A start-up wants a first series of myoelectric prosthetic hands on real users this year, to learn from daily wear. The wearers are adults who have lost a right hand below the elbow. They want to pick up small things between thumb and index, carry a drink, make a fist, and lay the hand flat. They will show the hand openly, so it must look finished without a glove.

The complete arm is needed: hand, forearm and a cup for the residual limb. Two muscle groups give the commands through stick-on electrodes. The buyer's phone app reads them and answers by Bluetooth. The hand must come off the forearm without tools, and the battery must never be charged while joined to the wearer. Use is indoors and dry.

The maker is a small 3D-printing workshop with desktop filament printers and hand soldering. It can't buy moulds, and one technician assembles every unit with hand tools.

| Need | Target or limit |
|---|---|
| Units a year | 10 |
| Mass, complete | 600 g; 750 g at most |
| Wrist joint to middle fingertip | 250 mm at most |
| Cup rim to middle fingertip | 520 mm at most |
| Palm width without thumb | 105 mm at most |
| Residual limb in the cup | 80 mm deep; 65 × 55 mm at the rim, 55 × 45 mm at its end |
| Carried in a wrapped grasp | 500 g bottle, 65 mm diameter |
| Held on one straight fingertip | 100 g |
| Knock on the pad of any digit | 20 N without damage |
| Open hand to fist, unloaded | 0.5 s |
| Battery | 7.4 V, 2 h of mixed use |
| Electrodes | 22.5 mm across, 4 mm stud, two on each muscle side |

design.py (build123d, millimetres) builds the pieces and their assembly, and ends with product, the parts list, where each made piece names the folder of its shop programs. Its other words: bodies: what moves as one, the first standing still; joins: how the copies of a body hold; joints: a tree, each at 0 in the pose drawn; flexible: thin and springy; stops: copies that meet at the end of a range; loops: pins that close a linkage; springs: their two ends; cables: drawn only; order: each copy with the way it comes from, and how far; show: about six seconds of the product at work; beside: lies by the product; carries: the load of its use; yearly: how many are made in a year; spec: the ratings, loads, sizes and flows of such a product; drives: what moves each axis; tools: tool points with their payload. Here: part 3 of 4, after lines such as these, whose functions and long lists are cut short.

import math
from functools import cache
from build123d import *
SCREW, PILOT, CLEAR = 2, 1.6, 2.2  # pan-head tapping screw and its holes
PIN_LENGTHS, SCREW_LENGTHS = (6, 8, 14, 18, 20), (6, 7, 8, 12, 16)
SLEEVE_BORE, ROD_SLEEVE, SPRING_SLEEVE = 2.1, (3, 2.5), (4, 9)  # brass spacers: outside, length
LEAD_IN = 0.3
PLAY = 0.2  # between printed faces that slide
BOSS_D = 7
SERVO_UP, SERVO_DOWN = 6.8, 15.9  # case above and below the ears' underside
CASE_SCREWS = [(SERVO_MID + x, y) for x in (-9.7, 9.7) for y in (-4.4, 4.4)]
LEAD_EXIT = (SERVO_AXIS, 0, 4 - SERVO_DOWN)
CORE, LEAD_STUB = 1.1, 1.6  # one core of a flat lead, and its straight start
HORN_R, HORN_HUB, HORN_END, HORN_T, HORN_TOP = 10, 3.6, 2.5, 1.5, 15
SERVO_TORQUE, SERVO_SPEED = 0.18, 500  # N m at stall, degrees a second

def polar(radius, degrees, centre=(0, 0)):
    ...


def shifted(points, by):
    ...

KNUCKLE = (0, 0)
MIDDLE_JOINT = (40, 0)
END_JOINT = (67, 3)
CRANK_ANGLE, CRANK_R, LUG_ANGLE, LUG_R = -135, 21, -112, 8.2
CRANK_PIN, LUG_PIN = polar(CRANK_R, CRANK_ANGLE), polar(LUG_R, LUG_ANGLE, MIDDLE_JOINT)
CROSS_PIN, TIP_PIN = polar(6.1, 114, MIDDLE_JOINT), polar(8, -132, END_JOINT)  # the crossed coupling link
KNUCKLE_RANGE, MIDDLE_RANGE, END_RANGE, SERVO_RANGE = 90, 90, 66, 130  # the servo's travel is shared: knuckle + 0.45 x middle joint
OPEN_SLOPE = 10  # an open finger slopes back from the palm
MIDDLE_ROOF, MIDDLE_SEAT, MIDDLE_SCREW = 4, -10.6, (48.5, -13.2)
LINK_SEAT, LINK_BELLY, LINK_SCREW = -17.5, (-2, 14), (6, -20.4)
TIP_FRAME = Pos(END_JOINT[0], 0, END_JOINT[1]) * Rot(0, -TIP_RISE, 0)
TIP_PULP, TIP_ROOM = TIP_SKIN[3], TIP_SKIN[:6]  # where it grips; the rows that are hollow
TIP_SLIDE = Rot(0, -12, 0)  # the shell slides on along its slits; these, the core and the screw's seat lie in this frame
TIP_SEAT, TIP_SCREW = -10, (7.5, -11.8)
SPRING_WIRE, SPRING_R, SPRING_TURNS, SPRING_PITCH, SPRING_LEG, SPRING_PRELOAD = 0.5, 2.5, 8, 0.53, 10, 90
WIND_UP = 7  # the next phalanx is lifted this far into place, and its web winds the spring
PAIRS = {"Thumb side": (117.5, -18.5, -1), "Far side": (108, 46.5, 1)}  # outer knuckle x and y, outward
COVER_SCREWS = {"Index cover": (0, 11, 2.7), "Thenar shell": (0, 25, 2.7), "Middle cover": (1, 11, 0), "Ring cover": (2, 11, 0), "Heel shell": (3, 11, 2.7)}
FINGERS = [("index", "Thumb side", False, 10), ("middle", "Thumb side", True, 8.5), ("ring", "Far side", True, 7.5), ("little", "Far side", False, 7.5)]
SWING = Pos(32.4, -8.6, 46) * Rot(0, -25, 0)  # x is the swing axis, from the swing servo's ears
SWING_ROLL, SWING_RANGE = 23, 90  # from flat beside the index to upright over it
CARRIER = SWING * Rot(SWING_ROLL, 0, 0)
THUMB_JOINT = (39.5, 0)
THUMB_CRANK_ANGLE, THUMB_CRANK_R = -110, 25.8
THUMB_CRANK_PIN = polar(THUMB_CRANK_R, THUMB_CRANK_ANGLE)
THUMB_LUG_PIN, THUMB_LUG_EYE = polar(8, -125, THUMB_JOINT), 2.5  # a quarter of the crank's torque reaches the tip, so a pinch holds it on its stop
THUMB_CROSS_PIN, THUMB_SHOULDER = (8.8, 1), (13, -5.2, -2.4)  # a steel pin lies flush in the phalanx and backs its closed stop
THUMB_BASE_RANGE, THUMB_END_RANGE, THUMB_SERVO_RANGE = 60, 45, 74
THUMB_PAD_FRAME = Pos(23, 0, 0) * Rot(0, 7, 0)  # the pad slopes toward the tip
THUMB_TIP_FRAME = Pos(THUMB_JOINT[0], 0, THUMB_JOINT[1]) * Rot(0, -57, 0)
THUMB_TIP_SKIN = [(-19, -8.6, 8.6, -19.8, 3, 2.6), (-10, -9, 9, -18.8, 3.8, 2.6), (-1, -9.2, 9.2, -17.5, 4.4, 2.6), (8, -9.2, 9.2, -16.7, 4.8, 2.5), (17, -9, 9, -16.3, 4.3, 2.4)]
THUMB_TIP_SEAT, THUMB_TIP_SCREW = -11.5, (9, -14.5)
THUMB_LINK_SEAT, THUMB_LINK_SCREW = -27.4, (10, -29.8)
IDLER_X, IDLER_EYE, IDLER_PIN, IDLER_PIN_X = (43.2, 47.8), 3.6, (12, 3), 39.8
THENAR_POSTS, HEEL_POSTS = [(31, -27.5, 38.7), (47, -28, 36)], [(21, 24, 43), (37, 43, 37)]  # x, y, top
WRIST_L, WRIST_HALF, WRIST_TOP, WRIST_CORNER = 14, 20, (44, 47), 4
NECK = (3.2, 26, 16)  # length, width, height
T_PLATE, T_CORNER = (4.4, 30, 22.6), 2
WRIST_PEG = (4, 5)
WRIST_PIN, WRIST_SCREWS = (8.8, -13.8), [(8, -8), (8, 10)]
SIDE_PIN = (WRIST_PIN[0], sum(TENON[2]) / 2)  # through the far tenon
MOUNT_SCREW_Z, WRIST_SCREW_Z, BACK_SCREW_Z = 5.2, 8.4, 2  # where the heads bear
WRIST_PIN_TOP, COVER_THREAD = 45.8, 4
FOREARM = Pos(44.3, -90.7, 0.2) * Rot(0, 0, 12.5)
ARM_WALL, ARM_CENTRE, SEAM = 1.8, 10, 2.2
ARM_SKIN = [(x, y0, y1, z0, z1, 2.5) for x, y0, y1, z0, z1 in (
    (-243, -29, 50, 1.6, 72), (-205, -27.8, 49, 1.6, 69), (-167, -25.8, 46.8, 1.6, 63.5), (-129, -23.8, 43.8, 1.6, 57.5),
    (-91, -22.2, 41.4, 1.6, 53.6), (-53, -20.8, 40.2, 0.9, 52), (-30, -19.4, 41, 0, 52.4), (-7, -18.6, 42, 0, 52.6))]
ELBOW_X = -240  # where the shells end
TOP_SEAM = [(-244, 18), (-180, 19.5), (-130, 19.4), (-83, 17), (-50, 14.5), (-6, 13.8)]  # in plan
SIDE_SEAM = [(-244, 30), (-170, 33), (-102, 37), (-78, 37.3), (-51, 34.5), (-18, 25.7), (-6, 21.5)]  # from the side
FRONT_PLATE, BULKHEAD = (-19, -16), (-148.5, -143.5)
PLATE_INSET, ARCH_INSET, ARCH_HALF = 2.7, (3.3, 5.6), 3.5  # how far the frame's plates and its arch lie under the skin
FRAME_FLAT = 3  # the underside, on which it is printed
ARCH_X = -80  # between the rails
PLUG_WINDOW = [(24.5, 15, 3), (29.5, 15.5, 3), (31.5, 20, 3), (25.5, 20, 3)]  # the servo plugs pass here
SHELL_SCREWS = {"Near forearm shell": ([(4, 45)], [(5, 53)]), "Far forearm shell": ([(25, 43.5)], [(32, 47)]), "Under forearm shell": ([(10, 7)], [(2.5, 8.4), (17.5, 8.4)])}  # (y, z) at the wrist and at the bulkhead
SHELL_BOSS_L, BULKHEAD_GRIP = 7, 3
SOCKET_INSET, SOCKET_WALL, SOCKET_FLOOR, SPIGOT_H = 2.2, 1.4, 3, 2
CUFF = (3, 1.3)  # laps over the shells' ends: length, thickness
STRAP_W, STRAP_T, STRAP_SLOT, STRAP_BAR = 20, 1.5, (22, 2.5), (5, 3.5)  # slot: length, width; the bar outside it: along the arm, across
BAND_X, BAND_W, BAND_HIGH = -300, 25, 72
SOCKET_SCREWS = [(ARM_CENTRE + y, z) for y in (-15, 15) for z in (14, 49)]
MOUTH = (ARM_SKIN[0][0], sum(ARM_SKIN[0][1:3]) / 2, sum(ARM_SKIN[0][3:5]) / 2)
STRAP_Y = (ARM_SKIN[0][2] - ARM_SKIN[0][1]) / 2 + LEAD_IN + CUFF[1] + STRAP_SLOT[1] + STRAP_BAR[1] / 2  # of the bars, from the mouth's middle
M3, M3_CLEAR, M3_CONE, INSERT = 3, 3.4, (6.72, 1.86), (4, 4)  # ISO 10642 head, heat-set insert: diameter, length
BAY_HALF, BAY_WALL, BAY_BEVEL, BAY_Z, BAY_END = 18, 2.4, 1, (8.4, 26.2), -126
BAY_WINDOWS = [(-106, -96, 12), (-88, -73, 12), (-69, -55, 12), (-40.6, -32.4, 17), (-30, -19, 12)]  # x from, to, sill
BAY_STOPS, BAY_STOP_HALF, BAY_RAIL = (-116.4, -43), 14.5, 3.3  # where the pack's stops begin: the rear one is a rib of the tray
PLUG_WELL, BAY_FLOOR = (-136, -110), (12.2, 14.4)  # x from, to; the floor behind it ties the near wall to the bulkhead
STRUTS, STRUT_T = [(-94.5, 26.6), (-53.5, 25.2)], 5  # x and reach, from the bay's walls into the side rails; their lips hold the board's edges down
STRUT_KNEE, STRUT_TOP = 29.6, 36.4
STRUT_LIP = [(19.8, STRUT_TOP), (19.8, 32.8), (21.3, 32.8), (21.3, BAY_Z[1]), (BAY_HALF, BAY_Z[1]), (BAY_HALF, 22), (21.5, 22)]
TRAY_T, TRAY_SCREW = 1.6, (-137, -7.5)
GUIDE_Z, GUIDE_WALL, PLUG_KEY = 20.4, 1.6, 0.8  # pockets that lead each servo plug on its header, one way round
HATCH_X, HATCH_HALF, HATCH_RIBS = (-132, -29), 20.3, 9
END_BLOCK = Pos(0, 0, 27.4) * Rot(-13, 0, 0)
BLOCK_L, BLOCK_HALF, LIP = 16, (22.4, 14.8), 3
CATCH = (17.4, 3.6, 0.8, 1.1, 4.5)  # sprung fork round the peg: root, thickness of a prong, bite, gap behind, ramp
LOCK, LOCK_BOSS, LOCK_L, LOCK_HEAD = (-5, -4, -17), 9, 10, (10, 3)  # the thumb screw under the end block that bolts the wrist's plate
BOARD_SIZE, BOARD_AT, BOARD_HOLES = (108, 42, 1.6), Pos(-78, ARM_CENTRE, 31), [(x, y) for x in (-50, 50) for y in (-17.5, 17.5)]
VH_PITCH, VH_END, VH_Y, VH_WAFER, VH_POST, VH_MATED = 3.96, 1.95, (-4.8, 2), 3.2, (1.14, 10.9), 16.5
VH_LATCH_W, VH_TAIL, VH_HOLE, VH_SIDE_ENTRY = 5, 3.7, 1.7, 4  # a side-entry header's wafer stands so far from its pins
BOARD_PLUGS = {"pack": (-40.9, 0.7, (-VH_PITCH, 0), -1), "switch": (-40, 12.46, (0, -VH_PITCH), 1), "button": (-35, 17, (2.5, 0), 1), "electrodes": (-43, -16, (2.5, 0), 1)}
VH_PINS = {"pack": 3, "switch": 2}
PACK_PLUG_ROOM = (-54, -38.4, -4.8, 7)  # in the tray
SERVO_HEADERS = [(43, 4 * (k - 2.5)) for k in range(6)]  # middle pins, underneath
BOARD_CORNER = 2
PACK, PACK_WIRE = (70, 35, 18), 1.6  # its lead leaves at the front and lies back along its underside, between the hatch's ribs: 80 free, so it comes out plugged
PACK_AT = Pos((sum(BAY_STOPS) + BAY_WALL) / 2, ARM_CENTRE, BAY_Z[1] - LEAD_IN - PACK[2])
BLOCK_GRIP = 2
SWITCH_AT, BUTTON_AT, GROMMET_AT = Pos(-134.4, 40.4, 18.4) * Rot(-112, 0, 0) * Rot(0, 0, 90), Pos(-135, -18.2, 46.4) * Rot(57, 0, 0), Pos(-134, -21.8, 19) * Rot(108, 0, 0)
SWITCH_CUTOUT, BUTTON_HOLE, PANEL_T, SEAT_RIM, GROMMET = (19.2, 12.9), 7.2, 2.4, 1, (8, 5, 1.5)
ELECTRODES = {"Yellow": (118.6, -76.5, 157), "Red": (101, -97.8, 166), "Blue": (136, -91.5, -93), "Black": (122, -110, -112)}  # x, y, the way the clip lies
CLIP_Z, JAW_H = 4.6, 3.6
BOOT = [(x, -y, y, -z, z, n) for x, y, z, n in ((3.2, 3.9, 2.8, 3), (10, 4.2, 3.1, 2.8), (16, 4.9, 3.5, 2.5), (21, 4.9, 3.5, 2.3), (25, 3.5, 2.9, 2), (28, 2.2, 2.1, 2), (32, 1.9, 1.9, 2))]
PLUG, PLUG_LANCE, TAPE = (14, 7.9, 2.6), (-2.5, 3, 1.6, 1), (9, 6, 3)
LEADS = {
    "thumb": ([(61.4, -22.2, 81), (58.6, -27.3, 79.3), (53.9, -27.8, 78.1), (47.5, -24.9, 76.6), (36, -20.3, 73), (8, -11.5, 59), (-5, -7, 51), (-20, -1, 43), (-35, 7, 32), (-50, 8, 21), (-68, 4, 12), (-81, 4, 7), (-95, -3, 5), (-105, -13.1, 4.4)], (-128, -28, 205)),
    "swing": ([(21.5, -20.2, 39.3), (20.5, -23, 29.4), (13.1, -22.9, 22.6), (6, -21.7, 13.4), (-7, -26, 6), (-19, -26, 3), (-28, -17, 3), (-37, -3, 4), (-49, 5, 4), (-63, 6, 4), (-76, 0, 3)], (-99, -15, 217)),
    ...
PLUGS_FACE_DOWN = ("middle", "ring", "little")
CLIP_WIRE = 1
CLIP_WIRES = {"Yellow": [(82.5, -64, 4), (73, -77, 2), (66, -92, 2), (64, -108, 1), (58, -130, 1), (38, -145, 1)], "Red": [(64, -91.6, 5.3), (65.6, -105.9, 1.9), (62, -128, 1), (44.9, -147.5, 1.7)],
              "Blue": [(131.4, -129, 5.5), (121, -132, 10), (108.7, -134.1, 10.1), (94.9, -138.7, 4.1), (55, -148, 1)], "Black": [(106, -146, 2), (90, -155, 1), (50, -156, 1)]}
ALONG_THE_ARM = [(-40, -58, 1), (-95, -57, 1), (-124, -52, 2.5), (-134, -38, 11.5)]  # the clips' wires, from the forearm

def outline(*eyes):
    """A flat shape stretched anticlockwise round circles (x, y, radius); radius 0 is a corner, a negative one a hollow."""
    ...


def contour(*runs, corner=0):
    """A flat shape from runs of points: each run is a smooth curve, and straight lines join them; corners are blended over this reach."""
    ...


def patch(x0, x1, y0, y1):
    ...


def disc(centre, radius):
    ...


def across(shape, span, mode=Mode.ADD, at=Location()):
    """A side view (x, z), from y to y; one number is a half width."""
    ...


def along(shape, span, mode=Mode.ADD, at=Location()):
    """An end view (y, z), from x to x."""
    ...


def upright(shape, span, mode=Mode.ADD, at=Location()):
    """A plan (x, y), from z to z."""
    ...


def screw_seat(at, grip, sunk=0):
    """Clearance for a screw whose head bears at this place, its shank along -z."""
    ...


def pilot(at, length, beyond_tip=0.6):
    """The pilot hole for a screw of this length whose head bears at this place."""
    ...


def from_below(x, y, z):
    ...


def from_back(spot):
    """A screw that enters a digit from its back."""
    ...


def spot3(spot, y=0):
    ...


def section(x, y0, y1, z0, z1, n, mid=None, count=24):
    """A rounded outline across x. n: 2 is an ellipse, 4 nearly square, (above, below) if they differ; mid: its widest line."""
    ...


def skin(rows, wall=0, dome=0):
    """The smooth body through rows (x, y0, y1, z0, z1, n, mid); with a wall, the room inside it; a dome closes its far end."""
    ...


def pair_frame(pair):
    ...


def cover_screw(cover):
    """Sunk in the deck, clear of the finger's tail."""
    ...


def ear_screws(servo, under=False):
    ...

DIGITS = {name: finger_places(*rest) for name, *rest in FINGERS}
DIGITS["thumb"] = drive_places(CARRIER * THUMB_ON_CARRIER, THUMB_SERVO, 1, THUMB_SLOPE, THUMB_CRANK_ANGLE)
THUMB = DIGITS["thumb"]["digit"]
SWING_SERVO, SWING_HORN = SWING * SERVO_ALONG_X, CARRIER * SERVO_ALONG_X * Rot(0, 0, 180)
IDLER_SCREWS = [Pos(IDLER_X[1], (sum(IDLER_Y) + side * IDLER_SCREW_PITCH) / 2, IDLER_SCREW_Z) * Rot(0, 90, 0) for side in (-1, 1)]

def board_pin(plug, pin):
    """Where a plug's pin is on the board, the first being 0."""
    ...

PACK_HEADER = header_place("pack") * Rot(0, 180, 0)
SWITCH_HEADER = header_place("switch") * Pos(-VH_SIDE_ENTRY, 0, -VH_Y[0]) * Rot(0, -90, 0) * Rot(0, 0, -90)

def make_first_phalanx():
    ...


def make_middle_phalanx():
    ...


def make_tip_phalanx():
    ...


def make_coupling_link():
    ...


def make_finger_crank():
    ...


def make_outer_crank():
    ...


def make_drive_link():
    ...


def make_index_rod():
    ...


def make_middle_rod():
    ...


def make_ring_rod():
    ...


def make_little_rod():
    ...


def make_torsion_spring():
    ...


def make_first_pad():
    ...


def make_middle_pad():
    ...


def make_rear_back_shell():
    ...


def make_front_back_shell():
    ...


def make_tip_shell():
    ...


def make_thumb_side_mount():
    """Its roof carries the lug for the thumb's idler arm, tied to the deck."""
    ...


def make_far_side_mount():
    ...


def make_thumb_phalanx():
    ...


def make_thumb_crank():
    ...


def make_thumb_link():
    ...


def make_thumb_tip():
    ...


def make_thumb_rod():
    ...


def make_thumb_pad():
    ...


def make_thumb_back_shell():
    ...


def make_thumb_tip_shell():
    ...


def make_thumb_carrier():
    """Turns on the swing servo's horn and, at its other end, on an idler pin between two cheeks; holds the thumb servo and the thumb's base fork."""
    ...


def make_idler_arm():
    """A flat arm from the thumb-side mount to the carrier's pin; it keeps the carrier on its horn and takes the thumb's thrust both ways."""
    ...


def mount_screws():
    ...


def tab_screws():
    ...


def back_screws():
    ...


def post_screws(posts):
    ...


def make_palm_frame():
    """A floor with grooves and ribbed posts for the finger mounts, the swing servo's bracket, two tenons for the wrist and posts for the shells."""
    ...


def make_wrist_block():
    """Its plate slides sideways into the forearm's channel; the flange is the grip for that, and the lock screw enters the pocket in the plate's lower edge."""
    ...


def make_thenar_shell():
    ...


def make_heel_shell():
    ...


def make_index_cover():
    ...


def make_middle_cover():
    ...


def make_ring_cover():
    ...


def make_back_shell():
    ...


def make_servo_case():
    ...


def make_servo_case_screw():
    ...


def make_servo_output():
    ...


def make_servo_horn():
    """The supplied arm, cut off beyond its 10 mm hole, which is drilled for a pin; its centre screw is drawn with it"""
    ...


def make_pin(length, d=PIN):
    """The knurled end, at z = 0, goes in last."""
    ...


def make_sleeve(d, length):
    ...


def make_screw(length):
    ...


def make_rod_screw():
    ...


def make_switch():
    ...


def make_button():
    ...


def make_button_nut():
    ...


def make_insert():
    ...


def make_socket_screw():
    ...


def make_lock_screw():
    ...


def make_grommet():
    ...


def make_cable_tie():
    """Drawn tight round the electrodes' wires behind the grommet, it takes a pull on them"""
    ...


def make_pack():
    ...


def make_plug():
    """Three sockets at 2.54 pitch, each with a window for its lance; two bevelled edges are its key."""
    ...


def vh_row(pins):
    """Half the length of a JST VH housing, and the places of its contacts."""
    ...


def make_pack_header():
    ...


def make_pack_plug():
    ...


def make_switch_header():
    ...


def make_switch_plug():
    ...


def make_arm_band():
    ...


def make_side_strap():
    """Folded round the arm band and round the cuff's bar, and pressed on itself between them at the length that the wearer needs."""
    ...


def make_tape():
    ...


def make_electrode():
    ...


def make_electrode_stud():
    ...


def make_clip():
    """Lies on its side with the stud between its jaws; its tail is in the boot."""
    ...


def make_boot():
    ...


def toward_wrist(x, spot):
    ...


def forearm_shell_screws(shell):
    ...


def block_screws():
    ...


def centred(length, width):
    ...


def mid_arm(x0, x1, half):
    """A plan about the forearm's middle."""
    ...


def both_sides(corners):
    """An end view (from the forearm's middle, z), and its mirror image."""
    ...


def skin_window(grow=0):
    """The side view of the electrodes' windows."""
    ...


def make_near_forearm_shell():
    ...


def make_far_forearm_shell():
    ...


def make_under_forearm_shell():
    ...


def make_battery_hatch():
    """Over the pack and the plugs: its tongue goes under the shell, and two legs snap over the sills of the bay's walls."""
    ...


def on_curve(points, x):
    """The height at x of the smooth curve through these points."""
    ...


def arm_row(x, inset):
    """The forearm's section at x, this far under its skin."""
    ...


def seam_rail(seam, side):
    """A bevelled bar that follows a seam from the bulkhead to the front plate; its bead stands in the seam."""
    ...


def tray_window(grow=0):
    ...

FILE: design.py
def make_forearm_frame():
    """A cage with a beaded rail in each seam, between the front plate and the bulkhead; two walls make the pack's bay and carry the board's tray."""
    reach, outside = 80, BAY_HALF + BAY_WALL
    with BuildPart() as rims:  # what lies outside the two plates
        for plate in (FRONT_PLATE, BULKHEAD):
            along(centred(3 * reach, 3 * reach), plate)
            loft([Face(section(*arm_row(x, PLATE_INSET))) for x in plate], ruled=True, mode=Mode.SUBTRACT)
    with BuildPart() as arch:
        for inset, mode in zip(ARCH_INSET, (Mode.ADD, Mode.SUBTRACT)):
            extrude(Face(section(*arm_row(ARCH_X, inset))), amount=ARCH_HALF, both=True, mode=mode)
        across(patch(BULKHEAD[0], 0, 0, on_curve(SIDE_SEAM, ARCH_X)), reach, Mode.SUBTRACT)
    with BuildPart() as part:
        upright(mid_arm(BAY_END, FRONT_PLATE[0], outside), BAY_Z)
        for x0, x1, sill in BAY_WINDOWS:
            across(patch(x0, x1, sill, BAY_Z[1] - BAY_RAIL), reach, Mode.SUBTRACT)
        across(patch(*PLUG_WELL, 0, BAY_Z[1] - BAY_RAIL), (ARM_CENTRE, reach), Mode.SUBTRACT)
        for x0, x1 in ((BAY_END, BAY_STOPS[1]), (BAY_STOPS[1] + BAY_WALL, FRONT_PLATE[0])):
            upright(mid_arm(x0, x1, BAY_HALF), BAY_Z, Mode.SUBTRACT)
        upright(mid_arm(BAY_END, FRONT_PLATE[0], BAY_STOP_HALF), BAY_Z, Mode.SUBTRACT)
        upright(patch(BULKHEAD[1], PLUG_WELL[0], ARM_CENTRE - outside, ARM_CENTRE + BAY_STOP_HALF - 2), BAY_FLOOR)
        along(patch(ARM_CENTRE - outside, ARM_CENTRE - BAY_HALF, *BAY_Z), (BULKHEAD[1], BAY_END))
        for bevel in both_sides([(outside - BAY_BEVEL, BAY_Z[0]), (outside, BAY_Z[0]), (outside, BAY_Z[0] + BAY_BEVEL)]):
            along(bevel, (BULKHEAD[1], FRONT_PLATE[0]), Mode.SUBTRACT)
        upright(disc(TRAY_SCREW, BOSS_D / 2 - 0.75), (BAY_FLOOR[0], BAY_Z[1]))
        pilot(Pos(*TRAY_SCREW, BAY_Z[1] + TRAY_T), 8)
        for x, tip in STRUTS:
            for strut in both_sides([*STRUT_LIP, (tip, STRUT_KNEE), (tip, STRUT_TOP)]):
                along(strut, (x, x + STRUT_T))
        for plate in (FRONT_PLATE, BULKHEAD):
            along(patch(-reach, reach, FRAME_FLAT, reach), plate)
        along(outline(*PLUG_WINDOW), (FRONT_PLATE[0], 0), Mode.SUBTRACT)
        along(tray_window(), BULKHEAD, Mode.SUBTRACT)
        for screw in block_screws():
            upright(disc((0, 0), BOSS_D / 2 - 0.5), (-9, -BLOCK_GRIP), at=screw)
        for shell in SHELL_SCREWS:
            for screw in forearm_shell_screws(shell):
                screw_seat(screw, BULKHEAD_GRIP, sunk=BULKHEAD_GRIP)
        for spot in SOCKET_SCREWS:
            along(disc(spot, INSERT[0] / 2), (BULKHEAD[0], BULKHEAD[1] + M3), Mode.SUBTRACT)
        add(rims.part, mode=Mode.SUBTRACT)
        add([seam_rail(SIDE_SEAM, -1), seam_rail(SIDE_SEAM, 1), seam_rail(TOP_SEAM, 0), arch.part])
        for screw in block_screws():
            pilot(screw, 8, beyond_tip=1)
    return part.part


def make_board_tray():
    """Carries the board, roofs the pack and stops it at the rear, and leads the servo plugs on their headers; in the board's coordinates."""
    under, length, width = BAY_Z[1] - BOARD_AT.position.Z, BOARD_SIZE[0] - 2, BOARD_SIZE[1]
    screw, top = (BOARD_AT.inverse() * Pos(*TRAY_SCREW)).position, under + TRAY_T
    long, wide = PLUG[1] / 2 + PLAY, PLUG[2] / 2 + PLAY / 2
    pocket = [(-long + PLUG_KEY, -wide), (long - PLUG_KEY, -wide), (long, PLUG_KEY - wide), (long, wide), (-long, wide), (-long, PLUG_KEY - wide)]
    (x, y), stop, foot = SERVO_HEADERS[-1], BAY_STOPS[0] - BOARD_AT.position.X, GUIDE_Z - BOARD_AT.position.Z
    with BuildPart() as part:
        upright(centred(length, width), (under, 0))
        upright(centred(length + 1, width - 2 * GUIDE_WALL), (top, 0), Mode.SUBTRACT)
        upright(outline((screw.X, screw.Y, BOSS_D / 2), (*BOARD_HOLES[0], BOSS_D / 2)), (under, top))
        upright(patch(*PACK_PLUG_ROOM), (under, top), Mode.SUBTRACT)
        upright(patch(x - long - GUIDE_WALL, x + long + GUIDE_WALL, -y - wide - GUIDE_WALL, y + wide + GUIDE_WALL), (foot, under))
        for spot in SERVO_HEADERS:
            upright(contour(*[[p] for p in shifted(pocket, spot)]), (foot, top), Mode.SUBTRACT)
        chamfer(part.faces().sort_by(Axis.Z)[0].edges().filter_by(Axis.X), PLAY)
        across(outline((stop, under, 0), (stop, foot, 0), (stop + BAY_WALL - 1, foot, 0), (stop + BAY_WALL, foot + 2, 0), (stop + BAY_WALL, under, 0)), BAY_STOP_HALF)
        for spot in BOARD_HOLES:
            upright(disc(spot, BOSS_D / 2 - 0.75), (under, 0))
            pilot(Pos(*spot, BOARD_SIZE[2]), 6)
        screw_seat(Pos(screw.X, screw.Y, top), TRAY_T)
    return part.part


def strap_lug():
    """A bar with rounded edges on two horns, which stand out from the cuff; about the middle of the mouth."""
    (length, width), (thick, bar) = STRAP_SLOT, STRAP_BAR
    root = STRAP_Y - bar / 2 - width - CUFF[1]
    with BuildPart() as part:
        for side in (-1, 1):
            along(contour([(root - 1, side * length / 2)], [(STRAP_Y + bar / 2, side * length / 2)], [(STRAP_Y + bar / 2, side * (length / 2 + bar))], [(root - 2.5, side * (length / 2 + 2 * bar))]), (0, thick))
        upright(outline((0, STRAP_Y + bar / 2 - 0.5, 0), (0, STRAP_Y - bar / 2 + 0.5, 0), (1, STRAP_Y - bar / 2, 0), (thick - bar / 2, STRAP_Y, bar / 2), (1, STRAP_Y + bar / 2, 0)), (-length / 2, length / 2))
    return part.part


def make_stump_socket():
    """Slides into the shells from the elbow and is screwed to the bulkhead from inside; its cuff holds the shells' ends and has a slotted lug on each side for a strap."""
    whole, (lap, thick), floor = patch(-80, 80, -5, 80), CUFF, BULKHEAD[0] - SOCKET_FLOOR
    with BuildPart() as cuff:
        add(skin(ARM_SKIN, -LEAD_IN))
        along(whole, (ELBOW_X - PLAY, 0), Mode.INTERSECT)
        add(skin(ARM_SKIN, SOCKET_INSET), mode=Mode.SUBTRACT)
    with BuildPart() as hollow:
        add(skin(ARM_SKIN, SOCKET_INSET + SOCKET_WALL))
        along(whole, (floor, 1), Mode.SUBTRACT)
    with BuildPart() as body:
        add(skin(ARM_SKIN, SOCKET_INSET))
        along(whole, (ELBOW_X - 1, BULKHEAD[0]), Mode.INTERSECT)
    with BuildPart() as part:
        add(skin(ARM_SKIN, -LEAD_IN - thick))
        along(whole, (ELBOW_X - lap, ELBOW_X + lap), Mode.INTERSECT)
        add(cuff.part, mode=Mode.SUBTRACT)
        add(body.part)
        add(hollow.part, mode=Mode.SUBTRACT)
        fillet(part.faces().sort_by(Axis.X)[0].edges(), 1.2)
        across(skin_window(), 80, Mode.SUBTRACT)
        for side in (1, -1):
            add(Pos(*MOUTH) * Rot(90 - 90 * side, 0, 0) * strap_lug())
        along(tray_window(-PLAY) - tray_window(-PLAY - SOCKET_WALL), (BULKHEAD[0], BULKHEAD[0] + SPIGOT_H))
        for spot in SOCKET_SCREWS:
            along(disc(spot, M3_CLEAR / 2), (floor, BULKHEAD[0]), Mode.SUBTRACT)
            with Locations(toward_wrist(floor, spot)):
                Cone(M3 / 2, M3_CONE[0] / 2, M3_CONE[1], align=(Align.CENTER, Align.CENTER, Align.MAX), mode=Mode.SUBTRACT)
    return part.part


def make_end_block():
    """A lipped channel, open to one side, for the wrist's plate. The peg snaps into a fork, 25 N on and off, which holds the hand while the lock screw is done up."""
    wide, high = BLOCK_HALF
    floor, peg = -NECK[0] - T_PLATE[0] - PLAY, WRIST_PEG[0] / 2
    groove, deep = peg + PLAY, floor - WRIST_PEG[1] - PLAY
    root, thick, bite, gap, ramp = CATCH
    crest, back = -math.sqrt(peg ** 2 - (peg - bite) ** 2), groove + thick
    prong = [(root + 1, groove), (crest + bite, groove), (crest, peg - bite), (crest - 0.5, peg - bite), (crest - ramp, groove), (crest - ramp, back), (root + 1, back)]
    with BuildPart() as part:
        along(patch(-wide, wide, -high, high), (-BLOCK_L, 0))
        chamfer(part.edges().filter_by(Axis.Z).group_by(Axis.X)[-1], 1)
        along(patch(-wide, T_PLATE[1] / 2 + PLAY, -T_PLATE[2] / 2 - PLAY, T_PLATE[2] / 2 + PLAY), (floor, -LIP), Mode.SUBTRACT)
        along(patch(-wide, NECK[1] / 2 + PLAY, -NECK[2] / 2 - PLAY, NECK[2] / 2 + PLAY), (-LIP, 0), Mode.SUBTRACT)
        along(patch(-wide, 0, -groove, groove), (deep, floor), Mode.SUBTRACT)
        along(patch(crest - ramp - gap, root, -back - gap, back + gap), (-BLOCK_L, -LIP), Mode.SUBTRACT)
        for side in (-1, 1):
            along(contour(*[[(y, side * z)] for y, z in prong]), (-BLOCK_L, floor))
        upright(disc(LOCK[:2], LOCK_BOSS / 2), (LOCK[2], -high))
        upright(disc(LOCK[:2], INSERT[0] / 2), (LOCK[2], -T_PLATE[2] / 2 - PLAY), Mode.SUBTRACT)
        for screw in block_screws():
            screw_seat(END_BLOCK.inverse() * screw, BLOCK_GRIP, sunk=BLOCK_L)
    return part.part


def make_controller_board():
    with BuildPart() as part:
        with BuildSketch():
            RectangleRounded(*BOARD_SIZE[:2], BOARD_CORNER)
            with Locations(*BOARD_HOLES):
                Circle(CLEAR / 2, mode=Mode.SUBTRACT)
            with Locations(*[board_pin(plug, pin) for plug, pins in VH_PINS.items() for pin in range(pins)]):
                Circle(VH_HOLE / 2, mode=Mode.SUBTRACT)
        extrude(amount=BOARD_SIZE[2])
    return part.part


# ================================================================ pins and screws, by their job
def pin_across(at, length, side=1):
    """A pin about its middle, pressed in from this side."""
    return (f"Pin {length}", at * Rot(side * 90, 0, 0) * Pos(0, 0, -length / 2))


FASTENERS = {}
for digit, place in DIGITS.items():
    at = place["digit"]
    pivots = {"base": (KNUCKLE, 18), "middle": (MIDDLE_JOINT, 14), "end": (END_JOINT, 14), "crank": (CRANK_PIN, 14), "lug": (LUG_PIN, 14), "cross": (CROSS_PIN, 8), "tip": (TIP_PIN, 8)}
    shells = {"rear back": at * from_back(LINK_SCREW), "front back": at * from_back(MIDDLE_SCREW), "tip shell": at * TIP_FRAME * TIP_SLIDE * from_back(TIP_SCREW)}
    if digit == "thumb":
        pivots = {"base": (KNUCKLE, 18), "end": (THUMB_JOINT, 14), "crank": (THUMB_CRANK_PIN, 14), "lug": (THUMB_LUG_PIN, 14)}
        shells = {"rear back": at * from_back(THUMB_LINK_SCREW), "tip shell": at * THUMB_TIP_FRAME * from_back(THUMB_TIP_SCREW)}
    FASTENERS |= {f"{digit} {job} pin": [pin_across(at * spot3(spot), length, place["side"])] for job, (spot, length) in pivots.items()}
    FASTENERS |= {f"{digit} {job} screw": [("Screw 8", screw)] for job, screw in shells.items()}
    FASTENERS[f"{digit} horn pin"] = [pin_across(place["horn pin"], 6, place["side"])]
    FASTENERS[f"{digit} rod screw"] = [("Screw 16" if digit == "thumb" else "Rod screw", place["rod screw"])]
    FASTENERS[f"{digit} servo screws"] = [("Screw 7", screw) for screw in ear_screws(place["servo"], under=digit == "thumb")]
FASTENERS |= {
    "thumb cross pin": [pin_across(THUMB * spot3(THUMB_CROSS_PIN), 8, -1)],
    "idler pin": [("Pin 12", CARRIER * Pos(IDLER_PIN_X + IDLER_PIN[0], 0, 0) * Rot(0, -90, 0))],
    "wrist pin": [("Pin 20", from_below(*WRIST_PIN, WRIST_PIN_TOP))],
    "wrist side pin": [pin_across(spot3(SIDE_PIN, WRIST_HALF / 2), 20)],
    "idler screws": [("Screw 12", SWING * screw) for screw in IDLER_SCREWS],
    "tab screws": [("Screw 12", screw) for screw in tab_screws()],
    "swing servo screws": [("Screw 7", screw) for screw in ear_screws(SWING_SERVO)],
    "mount screws": [("Screw 8", screw) for screw in mount_screws()],
    "wrist screws": [("Screw 8", from_below(x, y, WRIST_SCREW_Z)) for x, y in WRIST_SCREWS],
    "thenar screws": [("Screw 6", screw) for screw in post_screws(THENAR_POSTS)],
    "heel screws": [("Screw 6", screw) for screw in post_screws(HEEL_POSTS)],
    "back screws": [("Screw 6", screw) for screw in back_screws()],
    **{f"{cover} screw": [("Screw 6", cover_screw(cover))] for cover in COVER_SCREWS},
    "board screws": [("Screw 6", FOREARM * BOARD_AT * Pos(x, y, BOARD_SIZE[2])) for x, y in BOARD_HOLES],
    "front shell screws": [("Screw 8", FOREARM * forearm_shell_screws(shell)[0]) for shell in SHELL_SCREWS],
    "rear shell screws": [("Screw 8", FOREARM * screw) for shell in SHELL_SCREWS for screw in forearm_shell_screws(shell)[1:]],
    "tray screw": [("Screw 8", FOREARM * Pos(*TRAY_SCREW, BAY_Z[1] + TRAY_T))],
    "socket screws": [("Socket screw", FOREARM * toward_wrist(BULKHEAD[0] - SOCKET_FLOOR, spot)) for spot in SOCKET_SCREWS],
    "socket inserts": [("Insert", FOREARM * toward_wrist(BULKHEAD[0], spot)) for spot in SOCKET_SCREWS],
    "lock insert": [("Insert", FOREARM * END_BLOCK * from_below(*LOCK))],
    "lock screw": [("Lock screw", FOREARM * END_BLOCK * from_below(*LOCK))],
    "block screws": [("Screw 8", FOREARM * screw) for screw in block_screws()]}
PLACES, NAMES = {}, {}
for job, items in FASTENERS.items():
    for piece, at in items:
        PLACES.setdefault(piece, []).append(at)
        NAMES.setdefault(job, []).append(f"{piece}-{len(PLACES[piece])}")

FINGER_FRAMES = [DIGITS[name]["digit"] for name, *_ in FINGERS]
SPRUNG_JOINTS = [at * spot3(MIDDLE_JOINT) for at in FINGER_FRAMES] + [THUMB * spot3(THUMB_JOINT)]
SERVOS = [place["servo"] for place in DIGITS.values()] + [SWING_SERVO]
HORNS = [place["horn"] for place in DIGITS.values()] + [SWING_HORN]
CLIPS = {colour: Pos(x, y, CLIP_Z) * Rot(0, 0, turn) for colour, (x, y, turn) in ELECTRODES.items()}
PLUGS = {lead: Pos(x, y, 0) * Rot(0, 0, turn) for lead, (_, (x, y, turn)) in LEADS.items()}
PLUG_BODIES = [at * from_below(0, 0, PLUG[2]) if lead in PLUGS_FACE_DOWN else at for lead, at in PLUGS.items()]
TAPE_BEHIND = Pos(-PLUG[0] / 2 - TAPE[0] / 2 - 2, 0, 0)

if __name__ == "__main__":
    first, middle, tip, finger_crank, drive_link, coupling_link = make_first_phalanx(), make_middle_phalanx(), make_tip_phalanx(), make_finger_crank(), make_drive_link(), make_coupling_link()
    first_pad, middle_pad, finger_tip_shell, rear_back, front_back = make_first_pad(), make_middle_pad(), make_tip_shell(), make_rear_back_shell(), make_front_back_shell()
    spring, case, output, horn, case_screw = make_torsion_spring(), make_servo_case(), make_servo_output(), make_servo_horn(), make_servo_case_screw()
    pins, screws = {length: make_pin(length) for length in PIN_LENGTHS}, {length: make_screw(length) for length in SCREW_LENGTHS}
    spring_sleeve, rod_sleeve, rod_screw, outer_crank = make_sleeve(*SPRING_SLEEVE), make_sleeve(*ROD_SLEEVE), make_rod_screw(), make_outer_crank()
    insert, socket_screw, side_strap = make_insert(), make_socket_screw(), make_side_strap()
    electrode, stud, clip, boot, plug, tape = make_electrode(), make_electrode_stud(), make_clip(), make_boot(), make_plug(), make_tape()
    assembly = Compound(children=[
        Location() * make_palm_frame(),  # Palm frame
        Location() * make_wrist_block(),  # Wrist block
        pair_frame("Thumb side") * make_thumb_side_mount(),  # Thumb side mount
        pair_frame("Far side") * make_far_side_mount(),  # Far side mount
        Location() * make_back_shell(),  # Back shell
        Location() * make_thenar_shell(),  # Thenar shell
        Location() * make_heel_shell(),  # Heel shell
        Location() * make_index_cover(),  # Index cover
        Location() * make_middle_cover(),  # Middle cover
        Location() * make_ring_cover(),  # Ring cover
        *[at * first for at in FINGER_FRAMES],  # First phalanx
        *[at * middle for at in FINGER_FRAMES],  # Middle phalanx
        *[at * tip for at in FINGER_FRAMES],  # Tip phalanx
        *[at * Rot(0, -CRANK_ANGLE, 0) * finger_crank for at in FINGER_FRAMES[1:3]],  # Finger crank
        *[at * Rot(0, -CRANK_ANGLE, 0) * outer_crank for at in FINGER_FRAMES[::3]],  # Outer crank
        *[at * drive_link for at in FINGER_FRAMES],  # Drive link
        *[at * coupling_link for at in FINGER_FRAMES],  # Coupling link
        *[at * first_pad for at in FINGER_FRAMES],  # First pad
        *[at * middle_pad for at in FINGER_FRAMES],  # Middle pad
        *[at * TIP_FRAME * finger_tip_shell for at in FINGER_FRAMES],  # Tip shell
        *[at * rear_back for at in FINGER_FRAMES],  # Rear back shell
        *[at * front_back for at in FINGER_FRAMES],  # Front back shell
        DIGITS["index"]["rod"] * make_index_rod(),  # Index rod
        DIGITS["middle"]["rod"] * make_middle_rod(),  # Middle rod
        DIGITS["ring"]["rod"] * make_ring_rod(),  # Ring rod
        DIGITS["little"]["rod"] * make_little_rod(),  # Little rod
        DIGITS["thumb"]["rod"] * make_thumb_rod(),  # Thumb rod
        *[at * spring for at in SPRUNG_JOINTS],  # Torsion spring
        *[at * Pos(0, SPRING_SLEEVE[1] / 2, 0) * Rot(-90, 0, 0) * spring_sleeve for at in SPRUNG_JOINTS],  # Spring sleeve
        *[place["rod screw"] * rod_sleeve for place in DIGITS.values()],  # Rod sleeve
        CARRIER * make_thumb_carrier(),  # Thumb carrier
        SWING * make_idler_arm(),  # Idler arm
        THUMB * make_thumb_phalanx(),  # Thumb phalanx
        THUMB * Rot(0, -THUMB_CRANK_ANGLE, 0) * make_thumb_crank(),  # Thumb crank
        THUMB * make_thumb_link(),  # Thumb link
        THUMB * make_thumb_tip(),  # Thumb tip
        THUMB * THUMB_PAD_FRAME * make_thumb_pad(),  # Thumb pad
        THUMB * make_thumb_back_shell(),  # Thumb back shell
        THUMB * THUMB_TIP_FRAME * make_thumb_tip_shell(),  # Thumb tip shell
        *[at * case for at in SERVOS],  # Servo case
        *[at * output for at in HORNS],  # Servo output
        *[at * horn for at in HORNS],  # Servo horn
        *[at * Pos(x, y, -SERVO_DOWN) * case_screw for at in SERVOS for x, y in CASE_SCREWS],  # Servo case screw
        FOREARM * make_forearm_frame(),  # Forearm frame
        FOREARM * END_BLOCK * make_end_block(),  # End block
        FOREARM * make_stump_socket(),  # Stump socket
        FOREARM * make_battery_hatch(),  # Battery hatch
        FOREARM * BOARD_AT * make_board_tray(),  # Board tray
        FOREARM * make_near_forearm_shell(),  # Near forearm shell
        FOREARM * make_far_forearm_shell(),  # Far forearm shell
        FOREARM * make_under_forearm_shell(),  # Under forearm shell
        FOREARM * BOARD_AT * make_controller_board(),  # Controller board
        FOREARM * PACK_AT * make_pack(),  # Battery pack
        FOREARM * PACK_HEADER * make_pack_header(),  # Pack header
        FOREARM * PACK_HEADER * make_pack_plug(),  # Pack plug
        FOREARM * SWITCH_HEADER * make_switch_header(),  # Switch header
        FOREARM * SWITCH_HEADER * make_switch_plug(),  # Switch plug
        FOREARM * Pos(BAND_X, *MOUTH[1:]) * make_arm_band(),  # Arm band
        *[FOREARM * Pos(BAND_X, MOUTH[1] + side * STRAP_Y, MOUTH[2]) * side_strap for side in (-1, 1)],  # Side strap
        FOREARM * SWITCH_AT * make_switch(),  # Main switch
        FOREARM * BUTTON_AT * make_button(),  # Grip button
        FOREARM * BUTTON_AT * make_button_nut(),  # Button nut
        FOREARM * GROMMET_AT * make_grommet(),  # Grommet
        FOREARM * GROMMET_AT * from_below(0, 0, -GROMMET[2] - 1.5 - PLAY) * make_cable_tie(),  # Cable tie
        *[at * insert for at in PLACES["Insert"]],  # Insert
        *[at * socket_screw for at in PLACES["Socket screw"]],  # Socket screw
        PLACES["Lock screw"][0] * make_lock_screw(),  # Lock screw
        *[Pos(x, y, 0) * electrode for x, y, _ in ELECTRODES.values()],  # Electrode
        *[Pos(x, y, 0) * stud for x, y, _ in ELECTRODES.values()],  # Electrode stud
        *[at * clip for at in CLIPS.values()],  # Crocodile clip
        CLIPS["Yellow"] * boot,  # Yellow boot
        CLIPS["Red"] * boot,  # Red boot
        CLIPS["Blue"] * boot,  # Blue boot
        CLIPS["Black"] * boot,  # Black boot
        *[at * plug for at in PLUG_BODIES],  # Servo plug
        *[at * TAPE_BEHIND * tape for at in PLUGS.values()],  # Marker tape
        *[at * pins[6] for at in PLACES["Pin 6"]],  # Pin 6
        *[at * pins[8] for at in PLACES["Pin 8"]],  # Pin 8
        PLACES["Pin 12"][0] * make_pin(*IDLER_PIN),  # Pin 12
        *[at * pins[14] for at in PLACES["Pin 14"]],  # Pin 14
        *[at * pins[18] for at in PLACES["Pin 18"]],  # Pin 18
        *[at * pins[20] for at in PLACES["Pin 20"]],  # Pin 20
        *[at * screws[6] for at in PLACES["Screw 6"]],  # Screw 6
        *[at * screws[7] for at in PLACES["Screw 7"]],  # Screw 7
        *[at * screws[8] for at in PLACES["Screw 8"]],  # Screw 8
        *[at * screws[12] for at in PLACES["Screw 12"]],  # Screw 12
        *[at * screws[16] for at in PLACES["Screw 16"]],  # Screw 16
        *[at * rod_screw for at in PLACES["Rod screw"]],  # Rod screw
    ])


# ================================================================ the product
BLACK = ["Palm frame", "Wrist block", "Thumb side mount", "Far side mount", "First phalanx", "Middle phalanx", "Tip phalanx", "Finger crank", "Outer crank", "Drive link", "Coupling link",
         "Index rod", "Middle rod", "Ring rod", "Little rod", "Thumb rod", "Thumb carrier", "Idler arm", "Thumb phalanx", "Thumb crank", "Thumb link", "Thumb tip",
         "Forearm frame", "End block", "Stump socket", "Board tray"]
WHITE = ["Back shell", "Thenar shell", "Heel shell", "Index cover", "Middle cover", "Ring cover", "First pad", "Middle pad", "Tip shell", "Rear back shell", "Front back shell",
         "Thumb pad", "Thumb back shell", "Thumb tip shell", "Near forearm shell", "Far forearm shell", "Under forearm shell", "Battery hatch"]
SERVO = "hobby servo 9 g in a blue case, with a 10 mm horn, 4.8 V, 0.7 A, 0.18 N m"
CLIP, PAD = "miniature crocodile clip with boot, 36 mm long, 3 A", "disposable gel electrode with 4 mm stud"
UP, DOWN = [0, 0, 1], [0, 0, -1]
OPEN = (0, 0, 0, 0)
GRASP = 45


def point(at, x=0, y=0, z=0):
    return [round(v, 3) for v in (at * Pos(x, y, z)).position]


def way(at, x, y, z):
    return [round(v, 5) for v in ((at * Pos(x, y, z)).position - at.position).normalized()]


def put(copies, direction=None, travel=25):
    return {"put": copies if isinstance(copies, list) else [copies]} | ({"from": direction, "travel": travel} if direction else {})


def fasten(job):
    """The step that drives the screws or presses the pin of one job."""
    piece, at = FASTENERS[job][0]
    return put(NAMES[job], way(at, 0, 0, -1 if piece.startswith("Pin") else 1), 25)


def servo_parts(number):
    return [f"Servo case-{number}", f"Servo output-{number}", f"Servo horn-{number}"]


def case_screws(number):
    return [f"Servo case screw-{len(CASE_SCREWS) * number - k}" for k in range(len(CASE_SCREWS))]


bodies, joins, joints, loops, stops, springs, drives, tools, groups = {"palm": []}, [], [], [], [], [], [], [], {}


def hinge(name, on, moves, at, spot, limits=None, **more):
    joints.append({"name": name, "type": "hinge", "on": on, "moves": moves, "at": point(at, spot[0], 0, spot[1]), "axis": way(at, 0, -1, 0), **({"range": limits} if limits else {}), **more})


def loop(one, other, at, spot):
    loops.append({"between": [one, other], "at": point(at, spot[0], 0, spot[1]), "axis": way(at, 0, -1, 0)})


def servo_drive(digit, number, base, limits, rod, crank_copy):
    """Servo, horn, push rod and crank: a parallelogram, so the crank turns as the horn does."""
    place = DIGITS[digit]
    at, horn_at = place["digit"], Location(place["horn"].position, place["digit"].orientation)
    bodies[f"{digit} horn"] = servo_parts(number)[1:]
    bodies[f"{digit} rod"] = [rod, *NAMES[f"{digit} horn pin"]]
    bodies[f"{digit} crank"] = [crank_copy, f"Rod sleeve-{number}", *NAMES[f"{digit} crank pin"], *NAMES[f"{digit} rod screw"]]
    hinge(f"{digit} servo", base, f"{digit} horn", horn_at, KNUCKLE, limits)
    hinge(f"{digit} rod", f"{digit} horn", f"{digit} rod", place["rod"], KNUCKLE)
    hinge(f"{digit} crank", base, f"{digit} crank", at, KNUCKLE)
    loop(f"{digit} rod", f"{digit} crank", at, place["rod pin"])
    joins.extend([[*NAMES[f"{digit} horn pin"], rod, "press"], [*NAMES[f"{digit} crank pin"], crank_copy, "press"]])
    drives.append({"joint": f"{digit} servo", "by": servo_parts(number)[:2], "rated": SERVO_TORQUE / 3, "peak": SERVO_TORQUE, "speed": SERVO_SPEED, "brake": False})


def spring_between(copy, one, other, at, joint):
    ends = [point(at, joint[0] + k * SPRING_LEG, -k * SPRING_TURNS * SPRING_PITCH / 2, joint[1] - SPRING_R) for k in (-1, 1)]
    springs.append({"copy": copy, "from": [one, ends[0]], "to": [other, ends[1]]})


def sprung_joint(number, at, phalanx):
    """The sleeve holds the spring in its slot; a hook holds its free leg forward, and the next phalanx comes in under that leg and is lifted into place, which winds it."""
    path = [[WIND_UP * v for v in way(at, 0, 0, -1)], [30 * v for v in way(at, 1, 0, 0)]]
    return [put(f"Torsion spring-{number}", way(at, 0, 0, 1)), put(f"Spring sleeve-{number}", way(at, 0, 1, 0)), {"put": [phalanx], "path": path}]

for k, (digit, pair, inner, slope) in enumerate(FINGERS, 1):
    at, side, bent = DIGITS[digit]["digit"], DIGITS[digit]["side"], OPEN_SLOPE - slope
    own = {job: NAMES[f"{digit} {job}"] for job in ("base pin", "middle pin", "end pin", "lug pin", "cross pin", "tip pin", "rear back screw", "front back screw", "tip shell screw")}
    mount, rod, crank_copy = f"{pair} mount-1", f"{digit.title()} rod-1", f"{'Finger' if inner else 'Outer'} crank-{list(PAIRS).index(pair) + 1}"
    bodies[f"{digit} first"] = [f"First phalanx-{k}", f"First pad-{k}", f"Torsion spring-{k}", f"Spring sleeve-{k}", *own["cross pin"]]
    bodies[f"{digit} middle"] = [f"Middle phalanx-{k}", f"Middle pad-{k}", f"Front back shell-{k}", *own["middle pin"], *own["end pin"], *own["lug pin"], *own["front back screw"]]
    bodies[f"{digit} tip"] = [f"Tip phalanx-{k}", f"Tip shell-{k}", *own["tip pin"], *own["tip shell screw"]]
    bodies[f"{digit} link"] = [f"Drive link-{k}", f"Rear back shell-{k}", *own["rear back screw"]]
    bodies[f"{digit} coupler"] = [f"Coupling link-{k}"]
    servo_drive(digit, k, "palm", [-bent, SERVO_RANGE - bent], rod, crank_copy)
    hinge(f"{digit} base", "palm", f"{digit} first", at, KNUCKLE, [-bent, KNUCKLE_RANGE - bent])
    hinge(f"{digit} middle", f"{digit} first", f"{digit} middle", at, MIDDLE_JOINT, [0, MIDDLE_RANGE], after={f"{digit} base": GRASP})
    hinge(f"{digit} end", f"{digit} middle", f"{digit} tip", at, END_JOINT, [0, END_RANGE], after={f"{digit} base": GRASP})
    hinge(f"{digit} link", f"{digit} crank", f"{digit} link", at, CRANK_PIN)
    hinge(f"{digit} coupler", f"{digit} first", f"{digit} coupler", at, CROSS_PIN)
    loop(f"{digit} link", f"{digit} middle", at, LUG_PIN)
    loop(f"{digit} coupler", f"{digit} tip", at, TIP_PIN)
    spring_between(f"Torsion spring-{k}", f"{digit} first", f"{digit} middle", at, MIDDLE_JOINT)
    stops += [{"joint": f"{digit} base", "at": end - bent, "between": [f"First phalanx-{k}", mount]} for end in (0, KNUCKLE_RANGE)]
    stops.append({"joint": f"{digit} middle", "at": 0, "between": [f"Middle phalanx-{k}", f"First phalanx-{k}"]})
    joins += [[*own["base pin"], mount, "press"], [*own["cross pin"], f"First phalanx-{k}", "press"], [*own["tip pin"], f"Tip phalanx-{k}", "press"],
              *[[*own[job], f"Middle phalanx-{k}", "press"] for job in ("middle pin", "end pin", "lug pin")],
              [f"First pad-{k}", f"First phalanx-{k}", "snap"], [f"Middle pad-{k}", f"Middle phalanx-{k}", "snap"]]
    tools.append({"on": f"Tip shell-{k}", "at": point(at * TIP_FRAME, TIP_PULP[0], 0, TIP_PULP[4]), "payload_kg": 0.1})  # a fifth of a 500 g bottle
    palm_side, back = way(at, 0, 0, 1), way(at, 0, 0, -1)
    coupler = way(at, TIP_PIN[0] - CROSS_PIN[0], 0, TIP_PIN[1] - CROSS_PIN[1])
    groups[digit] = [
        {"group": f"{digit} tip", "steps": [put(f"Tip phalanx-{k}"), put(f"Coupling link-{k}", [-v for v in coupler]), fasten(f"{digit} tip pin"),
                                           put(f"Tip shell-{k}", way(at * TIP_FRAME * TIP_SLIDE, 1, 0, 0), 45), fasten(f"{digit} tip shell screw")]},
        {"group": f"{digit} middle", "steps": [put(f"Middle phalanx-{k}"), put(f"Middle pad-{k}", palm_side)]},
        {"group": digit, "steps": [put(f"First phalanx-{k}"), put(f"First pad-{k}", palm_side), *sprung_joint(k, at, f"@{digit} middle"),
                                  fasten(f"{digit} middle pin"), put(f"@{digit} tip", coupler, 45), fasten(f"{digit} end pin"), fasten(f"{digit} cross pin"),
                                  put(f"Drive link-{k}", back), fasten(f"{digit} lug pin"), put(crank_copy, way(at, -1, 0, 0), 30), fasten(f"{digit} crank pin"),
                                  put(f"Front back shell-{k}", back), fasten(f"{digit} front back screw")]}]

own = {job: NAMES[f"thumb {job}"] for job in ("base pin", "end pin", "lug pin", "cross pin", "rear back screw", "tip shell screw", "servo screws")}
bodies["thumb carrier"] = ["Thumb carrier-1", "Servo case-5", *case_screws(5), *servo_parts(6)[1:], *own["base pin"], *own["servo screws"], *NAMES["idler pin"]]
bodies["thumb first"] = ["Thumb phalanx-1", "Thumb pad-1", "Torsion spring-5", "Spring sleeve-5", *own["cross pin"]]
bodies["thumb tip"] = ["Thumb tip-1", "Thumb tip shell-1", *own["end pin"], *own["lug pin"], *own["tip shell screw"]]
bodies["thumb link"] = ["Thumb link-1", "Thumb back shell-1", *own["rear back screw"]]
joints.append({"name": "thumb swing", "type": "hinge", "on": "palm", "moves": "thumb carrier", "at": point(SWING, HORN_TOP), "axis": way(SWING, -1, 0, 0), "range": [0, SWING_RANGE]})
drives.append({"joint": "thumb swing", "by": servo_parts(6)[:2], "rated": SERVO_TORQUE / 3, "peak": SERVO_TORQUE, "speed": SERVO_SPEED, "brake": False})
servo_drive("thumb", 5, "thumb carrier", [0, THUMB_SERVO_RANGE], "Thumb rod-1", "Thumb crank-1")
hinge("thumb base", "thumb carrier", "thumb first", THUMB, KNUCKLE, [0, THUMB_BASE_RANGE])
hinge("thumb end", "thumb first", "thumb tip", THUMB, THUMB_JOINT, [0, THUMB_END_RANGE], after={"thumb base": GRASP / 2})
hinge("thumb link", "thumb crank", "thumb link", THUMB, THUMB_CRANK_PIN)
loop("thumb link", "thumb tip", THUMB, THUMB_LUG_PIN)
spring_between("Torsion spring-5", "thumb first", "thumb tip", THUMB, THUMB_JOINT)
stops += [{"joint": "thumb base", "at": end, "between": ["Thumb phalanx-1", "Thumb carrier-1"]} for end in (0, THUMB_BASE_RANGE)]
stops.append({"joint": "thumb end", "at": 0, "between": ["Thumb tip-1", "Thumb phalanx-1"]})
tools.append({"on": "Thumb tip shell-1", "at": point(THUMB * THUMB_TIP_FRAME, THUMB_TIP_SKIN[-1][0], 0, THUMB_TIP_SKIN[-1][4]), "payload_kg": 0.1})
joins += [[*own["base pin"], "Thumb carrier-1", "press"], [*NAMES["idler pin"], "Thumb carrier-1", "press"], [*own["cross pin"], "Thumb phalanx-1", "press"],
          [*own["end pin"], "Thumb tip-1", "press"], [*own["lug pin"], "Thumb tip-1", "press"], ["Thumb pad-1", "Thumb phalanx-1", "snap"],
          *[[*NAMES[job], "Wrist block-1", "press"] for job in ("wrist pin", "wrist side pin")],
          *[join for plug in ("Pack", "Switch") for join in ([f"{plug} header-1", "Controller board-1", "solder"], [f"{plug} plug-1", f"{plug} header-1", "snap"])],
          *[[f"Side strap-{k}", eye, "linked"] for k in (1, 2) for eye in ("Stump socket-1", "Arm band-1")],
          ["Main switch-1", "Under forearm shell-1", "snap"], ["Battery hatch-1", "Forearm frame-1", "snap"],
          *[[insert, "Forearm frame-1", "press"] for insert in NAMES["socket inserts"]], [*NAMES["lock insert"], "End block-1", "press"],
          *[[f"Crocodile clip-{k}", f"Electrode stud-{k}", "clamp"] for k in range(1, 5)]]


def pair_steps(pair):
    steps = [put(f"{pair} mount-1")]
    fingers = [(k, name) for k, (name, its_pair, *_) in enumerate(FINGERS, 1) if its_pair == pair]
    for k, name in fingers:
        steps += [put(servo_parts(k) + case_screws(k), [0, DIGITS[name]["side"], 0], 35), fasten(f"{name} servo screws")]
    for k, name in fingers:
        cover = "Heel shell" if name == "little" else f"{name.title()} cover"
        steps += [put(f"{cover}-1", UP), fasten(f"{cover} screw")]
    for k, name in fingers:
        steps += [put(f"@{name}", [1, 0, 0], 45), fasten(f"{name} base pin"), put(f"{name.title()} rod-1", way(DIGITS[name]["rod"], 0, 0, -1), 40),
                  fasten(f"{name} horn pin"), put(f"Rod sleeve-{k}", [0, DIGITS[name]["side"], 0]), fasten(f"{name} rod screw"), put(f"Rear back shell-{k}", way(DIGITS[name]["digit"], 0, 0, -1)), fasten(f"{name} rear back screw")]
    return {"group": pair, "steps": steps}


thumb_back = way(THUMB, 0, 0, -1)
thumb_steps = [
    {"group": "thumb", "steps": [put("Thumb phalanx-1"), put("Thumb pad-1", way(THUMB, 0, 0, 1)), *sprung_joint(5, THUMB, "Thumb tip-1"),
                                fasten("thumb end pin"), put("Thumb link-1", thumb_back), fasten("thumb lug pin"), put("Thumb crank-1", way(THUMB, -1, 0, 0), 30), fasten("thumb crank pin"),
                                fasten("thumb cross pin"), put("Thumb tip shell-1", way(THUMB * THUMB_TIP_FRAME, 1, 0, 0), 60), fasten("thumb tip shell screw")]},
    {"group": "carrier", "steps": [put("Thumb carrier-1"), put(servo_parts(5)[:2] + case_screws(5), way(THUMB, 0, -1, 0), 35), fasten("thumb servo screws"),
                                  put("Servo horn-5", way(THUMB, 0, 1, 0)), put("Thumb rod-1", way(CARRIER, 0, -1, 0), 40), fasten("thumb horn pin"),
                                  put("Idler arm-1", way(CARRIER, 0, 1, -1), 30), fasten("idler pin"), put("@thumb", way(THUMB, 1, 0, 0), 30), fasten("thumb base pin"),
                                  put("Rod sleeve-5", way(THUMB, 0, 1, 0)), fasten("thumb rod screw"), put("Thumb back shell-1", thumb_back), fasten("thumb rear back screw")]}]
hand_steps = [
    put("Palm frame-1"), put("Wrist block-1", [-1, 0, 0]), fasten("wrist pin"), fasten("wrist side pin"), fasten("wrist screws"),
    put("@Far side", UP, 60), put("@Thumb side", UP, 60), fasten("mount screws"), fasten("tab screws"), put(servo_parts(6) + case_screws(6), way(SWING, 1, 0, 0), 35), fasten("swing servo screws"),
    put("Thenar shell-1", UP, 40), fasten("thenar screws"), fasten("Thenar shell screw"), fasten("heel screws"),
    put("@carrier", way(SWING, 1, 0, 0), 50), fasten("idler screws"),
    put("Back shell-1", DOWN, 45), fasten("back screws")]
elbow_way, arm_side = way(FOREARM, -1, 0, 0), way(FOREARM, 0, 1, 0)
hatch_hinge = {"at": point(FOREARM, HATCH_X[0] + LEAD_IN, ARM_CENTRE, ARM_SKIN[3][3]), "axis": arm_side, "angle": 12}
forearm_steps = [
    {"group": "board", "steps": [put("Controller board-1"), put("Pack header-1", DOWN), put("Switch header-1", UP)]},
    {"group": "tray", "steps": [put("Board tray-1"), put("@board", UP), fasten("board screws")]},
    {"group": "under", "steps": [put("Under forearm shell-1"), put("Grommet-1", way(FOREARM * GROMMET_AT, 0, 0, 1)), put("Cable tie-1", way(FOREARM * GROMMET_AT, 0, 0, -1))]},
    {"group": "near", "steps": [put("Near forearm shell-1"), put("Grip button-1", way(FOREARM * BUTTON_AT, 0, 0, -1)), put("Button nut-1", way(FOREARM * BUTTON_AT, 0, 0, 1))]},
    {"group": "block", "steps": [put("End block-1"), fasten("lock insert"), fasten("lock screw")]},
    {"group": "forearm", "steps": [put("Forearm frame-1"), fasten("socket inserts"), put("@tray", elbow_way, 135), fasten("tray screw"),
                                  put("@under", DOWN, 50), put("Main switch-1", way(FOREARM * SWITCH_AT, 0, 0, 1)), put("Switch plug-1", elbow_way, 30), put("Far forearm shell-1", way(FOREARM, 0, 1, 1), 50),
                                  put("@near", UP, 60), fasten("front shell screws"), fasten("rear shell screws"), put("Stump socket-1", elbow_way, 105), fasten("socket screws"),
                                  put("@block", way(FOREARM, 1, 0, 0)), fasten("block screws"), put("Pack plug-1", DOWN, 35), put("Battery pack-1", DOWN, 35),
                                  {"put": ["Battery hatch-1"], "turn": hatch_hinge, "path": [[5 * v for v in way(FOREARM, 1, 0, -0.2)], [0, 0, -30]]},
                                  *[{"put": [strap], "in_place": "threaded"} for strap in ("Side strap-1", "Side strap-2", "Arm band-1")]]}]
order = [*[step for name, *_ in FINGERS for step in groups[name]], *map(pair_steps, PAIRS), *thumb_steps, *hand_steps, *forearm_steps, put("@forearm", [-v for v in arm_side], 100)]
for k, colour in enumerate(ELECTRODES, 1):
    order += [put([f"Electrode-{k}", f"Electrode stud-{k}"], UP), put([f"Crocodile clip-{k}", f"{colour} boot-1"], UP)]
order += [put([f"{piece}-{k + 1}" for k in range(len(LEADS))], UP) for piece in ("Servo plug", "Marker tape")]


def cable(d, colour, points, on=lambda k: "palm"):
    points = [Vector(*p) for p in points]
    legs = [b - a for a, b in zip(points, points[1:])]
    ways = [legs[0], *[a / a.dot(a) + b / b.dot(b) for a, b in zip(legs, legs[1:])], legs[-1]]
    return {"d": d, "finish": f"{colour} plastic", "through": [[on(k), [round(v, 2) for v in p], [round(v, 3) for v in w.normalized()]] for k, (p, w) in enumerate(zip(points, ways))]}


def flat_lead(lead, servo):
    """Ground, 5 V and pulse side by side, from a servo to its plug."""
    ends = [point(PLUGS[lead] * TAPE_BEHIND, x, 0, PLUG[2] / 2) for x in (-TAPE[0] / 2 - 1, 0, TAPE[0] / 2 + 2)]
    points = [Vector(*p) for p in (point(servo, *LEAD_EXIT), point(servo * Pos(LEAD_STUB, 0, 0), *LEAD_EXIT), *LEADS[lead][0], *ends)]
    sideways, last = [], Vector(*way(servo, 0, 1, 0))
    for k, p in enumerate(points):
        heading = (points[min(k + 1, len(points) - 1)] - points[max(k - 1, 0)]).normalized()
        level = heading.cross(Vector(0, 0, 1)).normalized()
        if k > 4 and (p.X < 0 or lead == "thumb"):  # outside the hand it turns flat
            last = last * (k < len(points) - len(ends)) + level * math.copysign(1, level.dot(last))
        last = (last - heading * last.dot(heading) * bool(k)).normalized()
        sideways.append(last)
    on = lambda k: "thumb carrier" if lead == "thumb" and k < 7 else "palm"
    return [cable(CORE, colour, [p + s * CORE * offset for p, s in zip(points, sideways)], on) for colour, offset in (("#4a2414", -1), ("#b81e14", 0), ("#e08a14", 1))]


def on_board(plug, pin):
    side = BOARD_PLUGS[plug][3]
    return [point(FOREARM * BOARD_AT, *board_pin(plug, pin), BOARD_SIZE[2] * (side > 0) + side * z) for z in (0, 11)]


# Rails: the 7.4 V pack (5 A) feeds the board through a 5 A fuse and the main switch, which stops all drives; the board's converter gives 5 V, 5 A
# for the six servos (0.7 A each at stall) and the controller; a 3.3 V regulator feeds the radio and the muscle amplifiers.
# Each servo has its driver and potentiometer inside, and one flat lead (brown ground, red 5 V, orange pulse) that goes through the forearm's plug
# window to a keyed header under the battery hatch; the hand lies off the forearm, so the plugs are out. Each header has a 0.75 A resettable fuse and
# a shunt: a digit stops closing at 0.23 A, its rated torque, and then holds its place with what the load asks, up to stall; above rated, a timer that
# counts the square of the current warns on the phone and then lets the servo rest.
# Four thin wires join the electrodes' clips to the board: one for each muscle, their common, and the driven reference. Two each join the switch and
# the grip button, and three the pack with its thermistor. The pack is taken out to be charged, so no charger is ever joined to the wearer: it drops
# out on its lead, and its plug is then pinched and drawn from the empty bay.
cables = [core for lead, servo in zip((*DIGITS, "swing"), SERVOS) for core in flat_lead(lead, servo)]
for k, (colour, wire) in enumerate(CLIP_WIRES.items()):
    a, b = polar(CLIP_WIRE, 45 + 90 * k)
    inside = [point(FOREARM * GROMMET_AT, a, b, z) for z in (6, 0, -3, -5.5)] + [point(FOREARM, x + 1.2 * k, y, z) for x, y, z in ((-135.6, -11.1, 30), (-129.6, -13.8, 38.2), (-122, -12.6, 45))]
    cables.append(cable(CLIP_WIRE, colour.lower(), [point(CLIPS[colour], BOOT[3][0]), point(CLIPS[colour], BOOT[-1][0] - 1), point(CLIPS[colour], BOOT[-1][0] + 1), *wire,
                                                    *[point(FOREARM, x - 1.5 * k * (x < -100), y - 1.5 * k, z) for x, y, z in ALONG_THE_ARM], *inside, *on_board("electrodes", k)[::-1]]))
for k, colour in enumerate(("white", "black", "red")):
    (pin, _), y = vh_row(VH_PINS["pack"])[1][k], (k - 1) * (PACK_WIRE + PLAY)
    under = [point(FOREARM * PACK_AT, x, y, z) for x, z in ((PACK[0] / 2 - 1, 0), (PACK[0] / 2 - 7, -1.2), (-18, -1.2), (5 - PACK[0] / 2 - VH_PITCH * k, -1.2))]
    cables.append(cable(PACK_WIRE, colour, [*under, *[point(FOREARM * PACK_HEADER, pin + x, across_row, z) for x, across_row, z in ((-2.5, y / 2, VH_MATED + 5), (0, 0, VH_MATED), (0, 0, VH_POST[1] + 1))]]))
